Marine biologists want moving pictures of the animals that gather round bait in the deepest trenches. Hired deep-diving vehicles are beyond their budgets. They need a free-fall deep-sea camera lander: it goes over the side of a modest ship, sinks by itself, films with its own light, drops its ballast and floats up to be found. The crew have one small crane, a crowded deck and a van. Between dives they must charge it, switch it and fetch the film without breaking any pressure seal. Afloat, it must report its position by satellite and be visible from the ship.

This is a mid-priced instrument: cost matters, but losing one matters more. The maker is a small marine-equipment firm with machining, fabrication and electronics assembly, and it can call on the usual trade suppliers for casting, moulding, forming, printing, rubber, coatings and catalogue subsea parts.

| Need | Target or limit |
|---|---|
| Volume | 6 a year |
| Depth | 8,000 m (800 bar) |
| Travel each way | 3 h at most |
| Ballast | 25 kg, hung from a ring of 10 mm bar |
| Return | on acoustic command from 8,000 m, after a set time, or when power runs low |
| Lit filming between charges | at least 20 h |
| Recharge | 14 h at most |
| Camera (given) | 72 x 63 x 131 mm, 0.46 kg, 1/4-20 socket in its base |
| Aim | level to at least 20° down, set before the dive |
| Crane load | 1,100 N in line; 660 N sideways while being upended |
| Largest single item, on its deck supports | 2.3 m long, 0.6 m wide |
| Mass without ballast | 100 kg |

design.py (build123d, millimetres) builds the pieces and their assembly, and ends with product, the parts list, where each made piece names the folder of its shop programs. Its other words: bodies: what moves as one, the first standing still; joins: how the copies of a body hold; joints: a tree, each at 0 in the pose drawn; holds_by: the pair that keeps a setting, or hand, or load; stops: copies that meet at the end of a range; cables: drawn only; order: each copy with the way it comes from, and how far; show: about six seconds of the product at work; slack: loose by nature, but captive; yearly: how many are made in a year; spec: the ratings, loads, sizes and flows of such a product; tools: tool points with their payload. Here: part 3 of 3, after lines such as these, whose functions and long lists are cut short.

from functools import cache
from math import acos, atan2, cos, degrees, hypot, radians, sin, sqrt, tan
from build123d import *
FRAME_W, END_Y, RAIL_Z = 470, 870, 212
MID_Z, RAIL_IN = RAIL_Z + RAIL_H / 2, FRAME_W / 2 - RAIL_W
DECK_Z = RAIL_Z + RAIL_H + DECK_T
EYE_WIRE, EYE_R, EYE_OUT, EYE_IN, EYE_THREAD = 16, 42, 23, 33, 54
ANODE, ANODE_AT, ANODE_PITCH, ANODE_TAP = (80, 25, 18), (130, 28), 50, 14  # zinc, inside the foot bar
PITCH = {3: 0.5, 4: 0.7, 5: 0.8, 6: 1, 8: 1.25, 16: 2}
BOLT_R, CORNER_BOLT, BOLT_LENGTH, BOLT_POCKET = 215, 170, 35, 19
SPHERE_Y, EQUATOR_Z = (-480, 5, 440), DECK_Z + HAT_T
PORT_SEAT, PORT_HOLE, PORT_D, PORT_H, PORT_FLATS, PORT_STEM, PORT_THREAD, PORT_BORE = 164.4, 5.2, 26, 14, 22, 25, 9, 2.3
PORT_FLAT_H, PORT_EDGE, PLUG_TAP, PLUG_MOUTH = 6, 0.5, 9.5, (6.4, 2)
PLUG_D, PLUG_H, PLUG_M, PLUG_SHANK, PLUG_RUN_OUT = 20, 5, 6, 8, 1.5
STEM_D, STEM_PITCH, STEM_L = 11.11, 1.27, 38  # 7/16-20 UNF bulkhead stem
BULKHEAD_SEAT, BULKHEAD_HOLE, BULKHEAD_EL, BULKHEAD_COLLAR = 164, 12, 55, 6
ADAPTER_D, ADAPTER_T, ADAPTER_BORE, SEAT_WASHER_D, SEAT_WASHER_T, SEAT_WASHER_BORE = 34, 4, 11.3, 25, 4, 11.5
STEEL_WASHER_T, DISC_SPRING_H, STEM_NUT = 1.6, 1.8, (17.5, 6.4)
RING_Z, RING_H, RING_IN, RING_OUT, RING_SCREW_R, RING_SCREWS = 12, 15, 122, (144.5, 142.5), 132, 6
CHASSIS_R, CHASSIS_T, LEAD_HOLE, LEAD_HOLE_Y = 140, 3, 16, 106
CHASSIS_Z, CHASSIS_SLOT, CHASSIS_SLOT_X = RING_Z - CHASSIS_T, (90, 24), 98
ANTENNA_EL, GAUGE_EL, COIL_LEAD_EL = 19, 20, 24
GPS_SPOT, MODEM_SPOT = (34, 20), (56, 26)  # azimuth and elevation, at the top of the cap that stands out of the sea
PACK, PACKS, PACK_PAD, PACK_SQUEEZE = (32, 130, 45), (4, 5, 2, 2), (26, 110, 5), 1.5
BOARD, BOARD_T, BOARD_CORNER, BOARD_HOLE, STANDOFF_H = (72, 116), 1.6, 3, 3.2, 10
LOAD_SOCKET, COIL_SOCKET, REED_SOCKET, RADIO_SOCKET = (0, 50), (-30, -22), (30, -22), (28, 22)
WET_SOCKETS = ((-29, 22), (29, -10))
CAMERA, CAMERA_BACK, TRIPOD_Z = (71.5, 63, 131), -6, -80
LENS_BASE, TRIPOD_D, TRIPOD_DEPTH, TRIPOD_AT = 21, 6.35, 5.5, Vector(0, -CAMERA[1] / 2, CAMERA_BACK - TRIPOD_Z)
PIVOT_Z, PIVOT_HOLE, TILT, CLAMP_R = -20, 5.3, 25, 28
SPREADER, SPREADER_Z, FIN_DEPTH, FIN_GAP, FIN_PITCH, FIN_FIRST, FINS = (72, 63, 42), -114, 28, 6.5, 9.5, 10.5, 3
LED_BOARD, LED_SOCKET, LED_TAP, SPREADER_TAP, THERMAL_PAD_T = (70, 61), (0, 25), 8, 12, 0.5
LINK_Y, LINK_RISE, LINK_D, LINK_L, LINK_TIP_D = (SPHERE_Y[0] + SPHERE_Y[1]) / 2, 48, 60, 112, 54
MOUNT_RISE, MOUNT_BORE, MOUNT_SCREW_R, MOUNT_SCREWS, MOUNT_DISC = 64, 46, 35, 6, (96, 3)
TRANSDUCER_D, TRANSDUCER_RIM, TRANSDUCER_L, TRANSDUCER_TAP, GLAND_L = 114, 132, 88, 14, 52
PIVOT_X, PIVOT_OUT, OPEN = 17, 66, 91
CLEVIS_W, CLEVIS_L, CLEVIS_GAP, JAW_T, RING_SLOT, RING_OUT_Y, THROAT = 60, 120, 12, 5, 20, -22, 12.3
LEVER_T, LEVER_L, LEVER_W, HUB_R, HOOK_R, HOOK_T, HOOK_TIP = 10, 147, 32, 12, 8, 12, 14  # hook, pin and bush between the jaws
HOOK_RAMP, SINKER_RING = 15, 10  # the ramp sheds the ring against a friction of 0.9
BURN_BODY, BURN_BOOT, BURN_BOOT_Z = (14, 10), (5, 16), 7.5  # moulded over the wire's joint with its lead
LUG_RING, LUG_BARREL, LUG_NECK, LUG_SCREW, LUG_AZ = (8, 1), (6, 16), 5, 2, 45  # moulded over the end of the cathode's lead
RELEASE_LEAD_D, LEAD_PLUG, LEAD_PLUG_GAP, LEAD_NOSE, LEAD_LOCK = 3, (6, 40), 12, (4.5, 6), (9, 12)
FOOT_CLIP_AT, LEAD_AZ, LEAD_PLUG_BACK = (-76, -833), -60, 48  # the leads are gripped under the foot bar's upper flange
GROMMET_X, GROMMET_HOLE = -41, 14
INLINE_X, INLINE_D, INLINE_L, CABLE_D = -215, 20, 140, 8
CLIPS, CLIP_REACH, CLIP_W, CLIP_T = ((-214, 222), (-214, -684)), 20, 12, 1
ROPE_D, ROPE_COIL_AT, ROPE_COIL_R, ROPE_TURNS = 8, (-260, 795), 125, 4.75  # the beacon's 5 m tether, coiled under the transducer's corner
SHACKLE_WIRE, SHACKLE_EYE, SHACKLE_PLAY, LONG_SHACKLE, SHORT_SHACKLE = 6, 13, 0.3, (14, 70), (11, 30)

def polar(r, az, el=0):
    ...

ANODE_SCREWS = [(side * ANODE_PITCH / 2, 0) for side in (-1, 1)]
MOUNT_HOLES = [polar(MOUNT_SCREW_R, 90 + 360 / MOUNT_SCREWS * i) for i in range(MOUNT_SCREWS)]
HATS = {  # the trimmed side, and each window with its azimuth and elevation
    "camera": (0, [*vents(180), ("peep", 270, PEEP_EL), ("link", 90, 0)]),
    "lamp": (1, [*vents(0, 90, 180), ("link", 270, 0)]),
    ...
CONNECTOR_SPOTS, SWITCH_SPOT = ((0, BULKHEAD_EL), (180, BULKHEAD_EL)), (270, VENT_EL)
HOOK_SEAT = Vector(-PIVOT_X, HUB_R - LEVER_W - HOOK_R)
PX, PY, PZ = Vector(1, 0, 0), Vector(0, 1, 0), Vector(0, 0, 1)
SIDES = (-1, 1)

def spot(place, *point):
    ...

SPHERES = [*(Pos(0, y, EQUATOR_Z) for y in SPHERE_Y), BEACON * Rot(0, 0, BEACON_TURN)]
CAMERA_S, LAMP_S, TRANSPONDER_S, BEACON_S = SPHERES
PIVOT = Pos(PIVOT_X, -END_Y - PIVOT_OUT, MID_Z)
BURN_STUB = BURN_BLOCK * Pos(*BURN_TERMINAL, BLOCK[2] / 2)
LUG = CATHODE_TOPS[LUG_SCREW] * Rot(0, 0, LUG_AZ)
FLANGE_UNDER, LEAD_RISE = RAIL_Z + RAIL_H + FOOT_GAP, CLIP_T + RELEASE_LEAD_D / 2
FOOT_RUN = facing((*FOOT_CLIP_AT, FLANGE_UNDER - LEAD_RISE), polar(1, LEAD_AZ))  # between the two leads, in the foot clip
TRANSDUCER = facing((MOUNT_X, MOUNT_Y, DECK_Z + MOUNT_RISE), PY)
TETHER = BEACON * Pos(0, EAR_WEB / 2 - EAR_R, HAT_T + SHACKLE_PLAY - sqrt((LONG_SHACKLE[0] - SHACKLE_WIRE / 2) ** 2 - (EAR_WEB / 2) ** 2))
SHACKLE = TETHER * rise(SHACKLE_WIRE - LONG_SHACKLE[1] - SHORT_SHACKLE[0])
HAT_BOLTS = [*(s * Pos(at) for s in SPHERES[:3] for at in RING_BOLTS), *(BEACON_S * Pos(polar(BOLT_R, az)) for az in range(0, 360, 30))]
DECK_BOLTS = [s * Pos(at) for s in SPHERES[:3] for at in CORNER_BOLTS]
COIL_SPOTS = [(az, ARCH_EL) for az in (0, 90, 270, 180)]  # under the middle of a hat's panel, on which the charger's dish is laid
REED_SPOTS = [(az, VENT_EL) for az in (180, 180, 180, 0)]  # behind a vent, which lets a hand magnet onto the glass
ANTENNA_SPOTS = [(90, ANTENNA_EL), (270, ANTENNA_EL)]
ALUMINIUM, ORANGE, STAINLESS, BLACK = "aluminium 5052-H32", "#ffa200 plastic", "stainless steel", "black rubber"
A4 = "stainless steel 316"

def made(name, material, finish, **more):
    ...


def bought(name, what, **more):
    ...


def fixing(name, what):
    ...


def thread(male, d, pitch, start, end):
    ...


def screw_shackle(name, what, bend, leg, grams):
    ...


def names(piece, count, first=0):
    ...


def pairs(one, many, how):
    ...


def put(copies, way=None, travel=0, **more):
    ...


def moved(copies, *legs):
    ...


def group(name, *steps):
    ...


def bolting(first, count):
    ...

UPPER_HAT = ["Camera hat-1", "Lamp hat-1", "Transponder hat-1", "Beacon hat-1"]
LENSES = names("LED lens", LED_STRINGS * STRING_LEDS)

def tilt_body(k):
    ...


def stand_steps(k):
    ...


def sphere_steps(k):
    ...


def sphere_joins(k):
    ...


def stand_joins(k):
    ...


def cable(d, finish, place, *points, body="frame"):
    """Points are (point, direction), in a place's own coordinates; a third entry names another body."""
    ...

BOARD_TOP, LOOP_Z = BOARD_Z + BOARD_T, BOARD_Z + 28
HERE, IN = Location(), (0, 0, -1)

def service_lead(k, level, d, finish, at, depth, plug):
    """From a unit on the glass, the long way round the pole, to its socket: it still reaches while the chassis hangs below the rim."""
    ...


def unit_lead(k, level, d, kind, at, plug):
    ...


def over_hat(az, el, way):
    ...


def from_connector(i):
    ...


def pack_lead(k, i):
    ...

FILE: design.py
def load_lead(k, *points):
    down = ((0, LEAD_HOLE_Y, RING_Z + 40), IN), ((0, LEAD_HOLE_Y, CHASSIS_Z - 8), IN)
    return cable(4, BLACK, SPHERES[k], ((*LOAD_SOCKET, BOARD_TOP), PZ), ((0, LOAD_SOCKET[1] + 25, LOOP_Z), PY), *down, *points)

def release_lead(side, *points):
    """From the in-line plug, through a clip on the deck, its own plug, a clip in the foot bar and the grommet."""
    (x, y), z, gap = CLIPS[1], DECK_Z + LEAD_RISE, side * RELEASE_LEAD_D / 2
    along = ((INLINE_X + gap, LINK_Y - INLINE_L / 2, INLINE_Z), -PY), ((x + 7 + 3 * gap, SPHERE_Y[0], EQUATOR_Z + 10), -PY), ((x + 3 + gap, SPHERE_Y[0] - CORNER_BOLT + 20, EQUATOR_Z + 8), -PY)
    deck_clip = [((x + gap, y - end * (CLIP_W / 2 + 2), z), -PY) for end in SIDES]
    plug = [(spot(FOOT_RUN, side * LEAD_PLUG_GAP / 2, 0, end * LEAD_PLUG[1] / 2 - LEAD_PLUG_BACK), polar(1, LEAD_AZ)) for end in SIDES]
    foot_clip = [(spot(FOOT_RUN, gap, 0, end * CLIP_W / 2), polar(1, LEAD_AZ)) for end in SIDES]
    through = ((GROMMET_X + gap, -END_Y + 4, MID_Z), (0.15, -1, -0.15)), ((GROMMET_X + gap, -END_Y - 4, MID_Z), -PY)
    return cable(RELEASE_LEAD_D, BLACK, HERE, *along, *deck_clip, ((-165 + 2 * gap, -735 + 2 * gap, DECK_Z + 3), (2, -1.2, -0.2)), *plug, *foot_clip, *through, *points)


def tether():
    """Nylon rope, 13 kN, from the beacon's shackle to the lifting eye."""
    z = ROPE_D / 2
    to_coil = (spot(SHACKLE, 0, 0, -SHORT_SHACKLE[1] - SHACKLE_WIRE / 2), IN, "shackle"), ((-70, 1075, z), -PX), ((-340, 1075, z), -PX), ((-410, 1000, z), -PY)
    coil = [(Vector(ROPE_COIL_AT) - polar(ROPE_COIL_R, 90 * i) + PZ * (z + ROPE_D * i / 4), polar(1, 90 * i - 90)) for i in range(int(4 * ROPE_TURNS) + 1)]
    to_eye = ((-380, 990, 3 * z), (0, 1, -0.2)), ((-320, 1050, z), PX), ((-170, 1050, z), PX), ((0, END_Y + EYE_OUT + EYE_R, MID_Z - EYE_WIRE / 2), (0, -0.3, 1))
    return cable(ROPE_D, "#8a9a80 fabric", HERE, *to_coil, *coil, *to_eye)


INLINE_Z, CLIP_Z, STEM_TIP = DECK_Z + CLIP_T + INLINE_D / 2, DECK_Z + CLIP_T + CABLE_D / 2, BULKHEAD_SEAT + ADAPTER_T - STEM_L
CABLES = [
    *(pack_lead(k, i) for k in range(4) for i in range(PACKS[k])),
    *(unit_lead(k, 0, 3, "coil", (az, COIL_LEAD_EL), COIL_SOCKET) for k, (az, _) in enumerate(COIL_SPOTS)),
    *(unit_lead(k, 1, 2, "reed", at, REED_SOCKET) for k, at in enumerate(REED_SPOTS)),
    *(unit_lead(k, 2, 1.5, "antenna", at, RADIO_SOCKET) for k, at in enumerate(ANTENNA_SPOTS)),
    load_lead(0, ((0, 90, -62), (0, -1, -0.6)), ((0, 58, -42), (0, -0.6, 1), "camera"), ((0, CAMERA[1] / 2, PIVOT_Z - 4), -PY, "camera")),
    load_lead(1, ((-44, 100, -52), (-0.5, -0.6, -1)), ((-20, 64, -112), (1, -1, -0.6), "lamp"), ((0, LED_BOARD[1] / 2, SPREADER_Z - THERMAL_PAD_T - BOARD_T - 2), -PY, "lamp")),
    *(service_lead(2, 2 + i, 3, "white rubber", at, STEM_TIP, WET_SOCKETS[1 - i]) for i, at in enumerate(CONNECTOR_SPOTS)),
    service_lead(3, 2, 2, BLACK, SWITCH_SPOT, STEM_TIP, WET_SOCKETS[1]),
    unit_lead(3, 3, 1.5, "gps", GPS_SPOT, RADIO_SOCKET),
    unit_lead(3, 4, 3, "modem", MODEM_SPOT, LOAD_SOCKET),
    cable(CABLE_D, BLACK, HERE, from_connector(1), over_hat(216, 36, (0.2, -1)), over_hat(208, 11, (-1, -0.6)), ((-204, SPHERE_Y[2], 290), PY), ((-186, 570, 322), (0.4, 1, 0.3)), (spot(TRANSDUCER, 0, 0, -GLAND_L), PY)),
    cable(CABLE_D, BLACK, HERE, from_connector(0), over_hat(60, 60, (1, 0.1)), over_hat(135, 58, (1, -0.1)), over_hat(196, 38, (0.6, -1)), ((-196, 320, 322), (-0.4, -1, -0.7)), ((CLIPS[0][0], CLIPS[0][1] + 16, CLIP_Z), -PY), ((CLIPS[0][0], CLIPS[0][1] - 16, CLIP_Z), -PY),
          ((-210, 120, 284), -PY), ((-203, SPHERE_Y[1], 287), -PY), ((INLINE_X, LINK_Y + INLINE_L / 2 + 50, INLINE_Z + 3), -PY), ((INLINE_X, LINK_Y + INLINE_L / 2, INLINE_Z), -PY)),
    release_lead(1, ((-43, -898, 253), (-0.6, -0.6, 1)), ((-72, -904, 259), (-1, 0, -0.25)), (spot(BURN_STUB, BURN_BOOT[1], 0, BURN_BOOT_Z), -PX)),
    release_lead(-1, (spot(LUG, LUG_NECK + LUG_BARREL[1], 0, (LUG_BARREL[0] + LUG_RING[1]) / 2), -polar(1, LUG_AZ))),
    tether(),
]

stem_thread = [thread(True, STEM_D, STEM_PITCH, (0, 0, -STEM_L), (0, 0, -8))]
GLASS = dict(material="glass", finish="clear", grams=5840)
BURN_LINK = "plug-in burn wire link, nylon-coated 316 wire with a bared neck, two insulated eyes and a moulded-on lead"
LEAD_PAIR = "single-pin wet-mate connector 3 A, pin and socket with a screw locking sleeve, moulded onto its leads"
SOUNDER = "acoustic transducer 10 kHz, 20 nF and 1 kilohm, 188 dB at 200 V, 8000 m, with moulded lead"
product = {
    "name": "Free-fall deep-sea camera lander",
    "yearly": 6,
    "pieces": {
        **made("Side rail", "aluminium 6063-T6", "#1590d8 paint", inside="aluminium"),  # only the outer face is painted
        **made("Head bar", "aluminium 6063-T6", "aluminium"),
        **{k: v for name in ("Foot bar", "Corner gusset", "Deck plate", "Transducer plate", "Transducer disc", "Outer stay", "Inner stay", "Chassis plate", "Camera tray", "Lamp tray", "Twin tray", "Tilt cheek", "Tilt cradle", "Rod holder", "Boxing plate") for k, v in made(name, ALUMINIUM, "aluminium").items()},
        **made("Lifting eye", A4, STAINLESS, threads=[thread(True, EYE_WIRE, PITCH[EYE_WIRE], (side * EYE_R, -EYE_IN, 0), (side * EYE_R, EYE_THREAD - EYE_IN, 0)) for side in SIDES]),
        **{k: v for name in ("Stand side", "Stand tie", "Stand ledge") for k, v in made(name, "stainless steel 304", STAINLESS).items()},
        **made("Stand cushion", "rubber EPDM", BLACK),
        **made("Stand sole", "rubber EPDM", BLACK),
        **{k: v for kind in HATS for k, v in made(kind.capitalize() + " hat", "HDPE", ORANGE).items()},
        **made("Vacuum port", "titanium grade 2", "titanium", threads=[thread(True, 5, PITCH[5], (0, 0, -PORT_STEM), (0, 0, PORT_THREAD - PORT_STEM)), thread(False, PLUG_M, PITCH[PLUG_M], (0, 0, PORT_H - PLUG_MOUTH[1]), (0, 0, PORT_H - PLUG_TAP))]),
        **made("Port screw", "titanium grade 2", "titanium", threads=[thread(True, PLUG_M, PITCH[PLUG_M], (0, 0, -PLUG_SHANK), (0, 0, -PLUG_RUN_OUT))]),
        **made("Bulkhead adapter", "titanium grade 2", "titanium"),
        **made("Seat washer", "acetal (POM)", "white plastic"),
        **made("Mounting ring", "PVC", "grey plastic"),
        **made("Trim weight", "free-cutting steel 11SMnPb30", "zinc steel"),
        **made("Pack pad", "foam", "black foam"),
        **{k: v for name in ("Timer board", "Transponder board", "Beacon board") for k, v in made(name, "FR4", "green plastic").items()},
        **made("LED board", "FR4", "white plastic"),
        **made("Heat spreader", "aluminium 6061-T6", "aluminium"),
        **made("Link rod", "PVC", "#a9a9b0 plastic"),
        **made("Link cushion", "rubber EPDM", "#d8b45a rubber"),  # 40 Shore A, without carbon black
        **made("Link base", "acetal (POM)", "black plastic"),
        **made("Link saddle", "PVC", "#b9b7b8 plastic"),
        **{k: v for name in ("Release jaw", "Release spacer", "Release lever", "Pivot pin", "Cathode plate") for k, v in made(name, A4, STAINLESS).items()},
        **made("Lever bush", "acetal (POM)", "white plastic"),
        **made("Burn block", "phenolic laminate", "#2c4a44 plastic"),
        **bought("Upper glass", "glass hemisphere 330 x 17 with port hole", **GLASS),
        **bought("Transponder glass", "glass hemisphere 330 x 17 with port hole and two connector holes", **GLASS),
        **bought("Beacon glass", "glass hemisphere 330 x 17 with port hole and switch hole", **GLASS),
        **bought("Lower glass", "glass hemisphere 330 x 17, polished", **GLASS),
        **bought("Butyl tape", "butyl sealing tape 20 x 1.5", material="rubber", finish=BLACK, grams=45),  # a mastic that sticks; the dry glass faces are the pressure seal
        **bought("Vinyl tape", "vinyl tape 38, three turns", material="PVC", finish="black plastic", grams=32),
        **bought("Cushion pad", "self-adhesive fibre cushion pad 70 x 44 x 20", material="felt", finish="#5a1c18 felt", grams=6),
        **{k: v for name, grams in (("Ring bond", 52), ("Weight bond", 42)) for k, v in bought(name, "flexible polyurethane adhesive", material="rubber", finish="white rubber", grams=grams).items()},
        **bought("Bulkhead connector", "low-profile underwater bulkhead connector 7/16-20, 2 pins 300 V 10 A, with O-ring and plug", material="brass", finish=BLACK, grams=85, threads=stem_thread),
        **bought("Transducer connector", "low-profile underwater bulkhead connector 7/16-20, 3 pins 300 V 10 A, with O-ring and plug", material="brass", finish=BLACK, grams=92, threads=stem_thread),
        **bought("Stem sleeve", "thin-wall PTFE sleeving 11.2 x 0.3, cut to length", material="PTFE", finish="white plastic", grams=0.4),
        **bought("Pressure switch", "subsea pressure switch 7/16-20, closed at the surface, 24 V 1 A, with O-ring", material=A4, finish=STAINLESS, grams=50, threads=stem_thread),
        **bought("Stem nut", "hexagon nut 7/16-20 UNF, thin", material=A4, finish=STAINLESS, grams=8, threads=[thread(False, STEM_D, STEM_PITCH, (0, 0, 0), (0, 0, STEM_NUT[1]))]),
        **bought("Stem washer", "plain washer 7/16", material=A4, finish=STAINLESS, grams=4),
        **bought("Disc spring", "disc spring 23 x 12.2 x 1.25", material="stainless spring steel 301", finish=STAINLESS, grams=3),
        **bought("Charging coil", "resonant inductive charging receiver 120, for a 40 mm gap, with 4-cell charge control 16.8 V 2 A", material="copper", finish="copper", grams=140),
        **bought("Reed switch", "potted bistable reed switch 30 V 0.5 A, latched on by one pole of a magnet and off by the other", material="ABS", finish="black plastic", grams=4),
        **bought("Link antenna", "patch antenna 2.4 GHz", material="ceramic", finish="white plastic", grams=8),
        **bought("Vacuum gauge", "aneroid vacuum gauge 34", material="ABS", finish="white plastic", grams=20),
        **bought("GPS antenna", "GPS patch antenna", material="ceramic", finish="#c8b48c plastic", grams=20),
        **bought("Satellite modem", "Iridium short-burst modem with patch antenna, 5 V 0.5 A", material="ABS", finish="dark grey plastic", grams=45),
        **bought("Thermal pad", "self-adhesive insulating thermal pad 0.5, 3 W/mK, cut to size", material="silicone", finish="grey rubber", grams=6),
        **bought("LED lens", "LED optic 10 x 10 for XP-G, frosted wide beam of 44 degrees", material="PC", finish="clear", grams=0.4),
        **bought("Desiccant bag", "silica gel bag 20 g, self-adhesive", material="fabric", finish="white fabric", grams=20),
        **bought("Battery pack", "lithium polymer battery, 4 cells, 14.8 V 4700 mAh, with a protection circuit that balances the cells and cuts off by its own thermistor", material="PVC", finish="#3050a0 plastic", grams=420),
        **bought("Camcorder", "twin-lens 3D HD camcorder 8.4 V 5 W with wired remote input and wireless LAN memory card", material="ABS", finish="black plastic", grams=460, threads=[thread(False, TRIPOD_D, 1.27, TRIPOD_AT, TRIPOD_AT + PY * TRIPOD_DEPTH)]),
        **bought("Tripod screw", "camera screw 1/4-20 x 1/4", material=A4, finish=STAINLESS, grams=4, threads=[thread(True, TRIPOD_D, 1.27, (0, 0, 0), (0, 0, -TRIPOD_D))]),
        **bought("Transducer", SOUNDER, material="polyurethane", finish="#e8e6e0 plastic", grams=1400, threads=[thread(False, 6, PITCH[6], at, at + PZ * TRANSDUCER_TAP) for at in MOUNT_HOLES]),
        **bought("Transducer boot", SOUNDER, material="rubber", finish=BLACK, grams=45),
        **bought("Burn link stub", BURN_LINK, material=A4, finish="#2c4a44 plastic", grams=5),
        **bought("Burn link tail", BURN_LINK, material=A4, finish="white plastic", grams=1),  # stub and tail are one wire, drawn apart where it burns through
        **bought("Cathode lug", "316 ring terminal M4, moulded water-tight onto its lead", material=A4, finish=BLACK, grams=2),
        **bought("Lead plug", LEAD_PAIR, material="rubber", finish="grey rubber", grams=1.5),
        **bought("Lead socket", LEAD_PAIR, material="rubber", finish="white plastic", grams=2),
        **bought("Zinc anode", "zinc anode 80 x 25 x 18 with two M6 inserts", material="zinc", finish="zinc steel", grams=250, threads=[thread(False, 6, PITCH[6], (*at, 0), (*at, ANODE_TAP)) for at in ANODE_SCREWS]),
        **bought("Bar tie", "cable tie 4.8 x 200", material="PA6", finish="black plastic", grams=1, flexible=True),
        **bought("Inline plug", "underwater in-line connector pair, 2 pins 10 A, with locking sleeve", material="PA6", finish=BLACK, grams=70),
        **bought("Cable clip", "P-clip 8", material="PA6", finish="white plastic", grams=2),
        **bought("Lead clip", "rubber-lined P-clip 4, DIN 3016", material=A4, finish=STAINLESS, grams=5),  # its lining is squeezed 0.5 all round the two leads, and grips them
        **bought("Plug clip", "P-clip 20", material="PA6", finish="white plastic", grams=3),
        **bought("Chassis grommet", "rubber grommet 16 x 3", material="rubber", finish=BLACK, grams=1),
        **bought("Foot grommet", "rubber grommet 14 x 4", material="rubber", finish=BLACK, grams=1),
        **bought("Marker rod", "glass-fibre flag pole 10 x 1000", material="PA6-GF30", finish="#f08030 plastic", grams=150),
        **bought("Rod tape", "vinyl tape 50, three turns", material="PVC", finish="#2a62b0 plastic", grams=2),
        **screw_shackle("Long shackle", "long D shackle 6 with screw pin", *LONG_SHACKLE, 46),
        **screw_shackle("Shackle", "D shackle 6 with screw pin", *SHORT_SHACKLE, 28),
        **bought("Bait bag", "net bag of bait", material="fabric", finish="#1460c8 fabric", grams=500, prop=True),
        # Screws in metal that have no locknut are set with threadlocker.
        **fixing("Hat bolt", f"ISO4017 M8x{BOLT_LENGTH}"), **fixing("Head washer", "ISO7089 M8"), **fixing("Nut washer", "ISO7089 M8"), **fixing("Hat nut", "ISO7040 M8"),
        **fixing("Eye nut", "ISO4032 M16"), **fixing("Eye locknut", "ISO7040 M16"), **fixing("Eye washer", "ISO7089 M16"), **fixing("Anode screw", "ISO7380 M6x16"),
        **fixing("Port washer", "ISO7089 M5"), **fixing("Port nut", "ISO7040 M5"), **bought("Port soft washer", "NYLON M5"),
        **bought("Port seal", "ORING 18x2", material="rubber NBR"), **bought("Adapter seal", "ORING 18x2", material="rubber NBR"), **bought("Port screw seal", "ORING 10x2", material="rubber NBR"),
        **fixing("Chassis screw", "ISO4762 M4x16"), **fixing("Tray stud", "STUD M4x12"), **fixing("Tray nut", "ISO10511 M4"), **fixing("Cheek stud", "STUD M4x12"), **fixing("Cheek nut", "ISO10511 M4"),
        **fixing("Standoff", f"STANDOFF M3x{STANDOFF_H}"), **fixing("Board screw", "ISO7045 M3x8"), **fixing("LED screw", "ISO7045 M3x8"), **fixing("Spreader screw", "ISO7380 M6x12"),
        **fixing("Cradle nut", "CLINCH M5"), **bought("Friction washer", "NYLON M5"), **fixing("Tilt washer", "ISO7089 M5"), **fixing("Tilt screw", "ISO4762 M5x8"),
        **fixing("Base screw", "ISO4762 M6x16"), **fixing("Saddle screw", "ISO4762 M6x20"), **fixing("Transducer screw", "ISO7380 M6x16"), **fixing("Clevis screw", "ISO4762 M6x16"),
        **fixing("Pin clip", "DIN6799 7"), **fixing("Block screw", "ISO4762 M5x16"), **fixing("Terminal screw", "ISO7380 M4x10"), **fixing("Lever screw", "ISO7380 M4x10"),
        **fixing("Stub bolt", "ISO4762 M4x35"), **fixing("Stub washer", "ISO7089 M4"), **fixing("Stub nut", "ISO10511 M4"), **fixing("Clip screw", "ISO7380 M5x16"), **fixing("Clip nut", "ISO7040 M5"),
    },
    "bodies": {
        "frame": [],  # also takes the loose stands, and the beacon, which stands on its crown and is only roped to the lifting eye
        "lever": ["Release lever-1", "Lever bush-1", "Burn link tail-1", "Lever screw-1"],
        "camera": tilt_body(0),
        "lamp": tilt_body(1),
        "tether": ["Long shackle-1", "Long shackle pin-1"],
        "shackle": ["Shackle-1", "Shackle pin-1"],
    },
    "joins": [  # welds are TIG; studs, standoffs and cradle nuts are self-clinching; tapes and pads stick by their own adhesive
        *(join for k in (0, 1) for join in stand_joins(k)),
        *([f"Side rail-{i + 1}", other, "weld"] for i in (0, 1) for other in ("Head bar-1", "Foot bar-1", "Deck plate-1", f"Corner gusset-{i + 1}", f"Corner gusset-{i + 3}")),
        *([rail, plate, "weld"] for rail, plate in zip(names("Side rail", 2), names("Boxing plate", 2))),  # along both flanges, dressed flush for the gussets and the deck
        *pairs("Head bar-1", names("Corner gusset", 4), "weld"),
        *pairs("Deck plate-1", ["Transducer plate-1", "Outer stay-1", "Inner stay-1"], "weld"),
        *pairs("Transducer plate-1", ["Outer stay-1", "Inner stay-1"], "weld"),
        *pairs("Release spacer-1", names("Release jaw", 2), "weld"),
        ["Lever bush-1", "Release lever-1", "press"],  # the jaws keep it in
        *(join for k in range(4) for join in sphere_joins(k)),
        ["Thermal pad-1", "Heat spreader-1", "glue"],
        *pairs("LED board-1", LENSES, "glue"),  # by their legs, with epoxy
        *pairs("Weight bond-1", ["Trim weight-1", "Lower glass-4"], "glue"),
        *([cushion, hat, "press"] for cushion, hat in zip(names("Link cushion", 2), UPPER_HAT)),
        *pairs("Deck plate-1", names("Bar tie", 2), "tie"),
        ["Link saddle-1", "Link rod-1", "clamp"],
        ["Plug clip-1", "Inline plug-1", "clamp"],
        *([tape, held, "glue"] for tape in names("Rod tape", 2) for held in ("Marker rod-1", "Rod holder-1")),
        *pairs("Bait bag-1", ["Lamp hat-1", "Transponder hat-1"], "rests"),
    ],
    "joints": [
        {"name": "release", "type": "hinge", "on": "frame", "moves": "lever", "at": list(PIVOT.position), "axis": [0, 0, 1], "range": [0, OPEN], "holds_by": ["Burn link stub-1", "Burn link tail-1"]},  # the sinker opens it once the wire has parted
        *({"name": f"{body} tilt", "type": "hinge", "on": "frame", "moves": body, "at": list(spot(SPHERES[k], 0, 0, PIVOT_Z)), "axis": [-1, 0, 0], "range": [0, TILT], "holds_by": [f"Friction washer-{4 * k + 2}", f"Tilt cheek-{2 * k + 1}"]} for k, body in enumerate(("camera", "lamp"))),  # set and clamped before the glass is closed
        {"name": "tether swing", "type": "hinge", "on": "frame", "moves": "tether", "at": list(TETHER.position), "axis": [-1, 0, 0], "slack": True},
        {"name": "shackle swing", "type": "hinge", "on": "tether", "moves": "shackle", "at": list(spot(TETHER, 0, 0, -LONG_SHACKLE[1])), "axis": [0, 1, 0], "slack": True},
    ],
    "stops": [
        {"joint": "release", "at": 0, "between": ["Release lever-1", "Burn block-1"]},
        {"joint": "release", "at": OPEN, "between": ["Release lever-1", "Release spacer-1"]},
        *({"joint": f"{body} tilt", "at": at, "between": [f"Tilt screw-{4 * k + 2}", f"Tilt cheek-{2 * k + 1}"]} for k, body in enumerate(("camera", "lamp")) for at in (0, TILT)),
    ],
    "tools": [{"on": "Camcorder-1", "at": list(spot(CAMERA_S, 0, 0, CAMERA_BACK - CAMERA[2])), "payload_kg": 0}],
    "cables": CABLES,
    "order": [
        stand_steps(0), put("@stand 1"), stand_steps(1), put("@stand 2", PZ, 50),
        group("frame", put("Head bar-1"), put("Side rail-1", -PX, 40), put("Side rail-2", PX, 40), put("Boxing plate-1", PX, 20), put("Boxing plate-2", -PX, 20),
              put(names("Corner gusset", 2), -PZ, 20), put(names("Corner gusset", 2, 2), PZ, 20), put("Foot bar-1", -PY, 100), put("Deck plate-1", PZ, 80),
              put("Transducer plate-1", PZ, 20), put(["Outer stay-1", "Inner stay-1"], PZ, 140),
              group("eye", put("Lifting eye-1"), put(names("Eye nut", 2), -PY, 60), put(names("Eye washer", 2), -PY, 40)), put("@eye", PY, 40),
              put(names("Eye washer", 2, 2), -PY, 40), put(names("Eye locknut", 2), -PY, 40),
              moved("Zinc anode-1", PY * 50, PZ * 80), put(names("Anode screw", 2), -PZ, 30), put(names("Bar tie", 2), in_place="tied"),
              put("Link base-1", PZ, 20), put(names("Base screw", 2), -PZ, 80)),
        put("@frame", PZ, 60),
        *(step for k in range(3) for step in (sphere_steps(k), put(f"@sphere {k + 1}", PZ, 400))), *bolting(len(HAT_BOLTS), len(DECK_BOLTS)),
        put("Link rod-1", PZ, 200), put("Link saddle-1", PZ, 200), put(names("Saddle screw", 2), PZ, 200),
        put(["Transducer-1", "Transducer boot-1"], PY, 240), put("Transducer disc-1", -PY, 60), put(names("Transducer screw", MOUNT_SCREWS), -PY, 30),
        group("release", put("Release spacer-1"), put("Release jaw-1", -PZ, 20), put("Release jaw-2", PZ, 20),
              group("lever", put("Release lever-1"), put("Lever bush-1", PZ, 20)), put("@lever", -PY, 80), put("Pivot pin-1", -PZ, 50), put("Pin clip-1", -PX, 20)),
        put("Foot grommet-1", -PY, 20), put("@release", -PY, 30), moved(names("Clevis screw", 2), PY * 70, PZ * 100),
        put("Burn block-1", PZ, 60), moved(names("Block screw", 2), PY * 70, PZ * 100), put("Cathode plate-1", PZ, 50), put("Cathode lug-1", PZ, 50), put(names("Terminal screw", 4), PZ, 50),
        put(["Burn link stub-1", "Burn link tail-1"], PZ, 50), put("Stub washer-1", PZ, 50), put(["Stub bolt-1", "Lever screw-1"], PZ, 50), put("Stub washer-2", -PZ, 30), put("Stub nut-1", -PZ, 30), put(names("Lead plug", 2) + names("Lead socket", 2), PZ, 60),
        group("plug", put("Inline plug-1"), put("Plug clip-1", -PY, 100)), put("@plug", PZ, 220), put(["Cable clip-1", "Lead clip-1"], PZ, 220), moved("Lead clip-2", -PZ * 15, PY * 40, PZ * 60),
        put(names("Clip screw", 4), PZ, 220), put(names("Clip nut", 3), -PZ, 60), moved("Clip nut-4", -PZ * 15, PY * 40, PZ * 60),
        sphere_steps(3), put("@sphere 4", PZ, 400), put("Bait bag-1", PZ, 200),
    ],
    "show": [
        {"move": {"camera tilt": TILT, "lamp tilt": TILT}, "seconds": 1.2},
        {"light": True, "seconds": 1.5},
        {"light": False, "seconds": 0.3},
        {"move": {"release": OPEN}, "seconds": 1.5},
        {"move": {"tether swing": 70, "shackle swing": 20}, "seconds": 1.5},
    ],
    "spec": {
        "grams": 85000,
        "volts": 14.8,
        "loads": [  # a 25 kg sinker on the ramp, and all of it on the crane; the sea's 800 bar on glass and ports is not listed
            {"on": "Release lever-1", "newtons": 260, "way": list(polar(1, HOOK_RAMP - 90)), "at": list(PIVOT.position + HOOK_SEAT + polar(HOOK_R, HOOK_RAMP - 90) - polar((RING_SLOT - SINKER_RING) / 2, HOOK_RAMP))},
            {"on": "Lifting eye-1", "newtons": 1100, "way": [0, 1, 0]},
            {"on": "Lifting eye-1", "newtons": 660, "way": [0, 0, 1], "at": [0, END_Y + EYE_OUT + EYE_R, MID_Z]},  # the head end's share as the crane upends it, doubled for the ship's heave
        ],
        "mates": [["Camcorder-1", "1/4-20"]],
    },
}
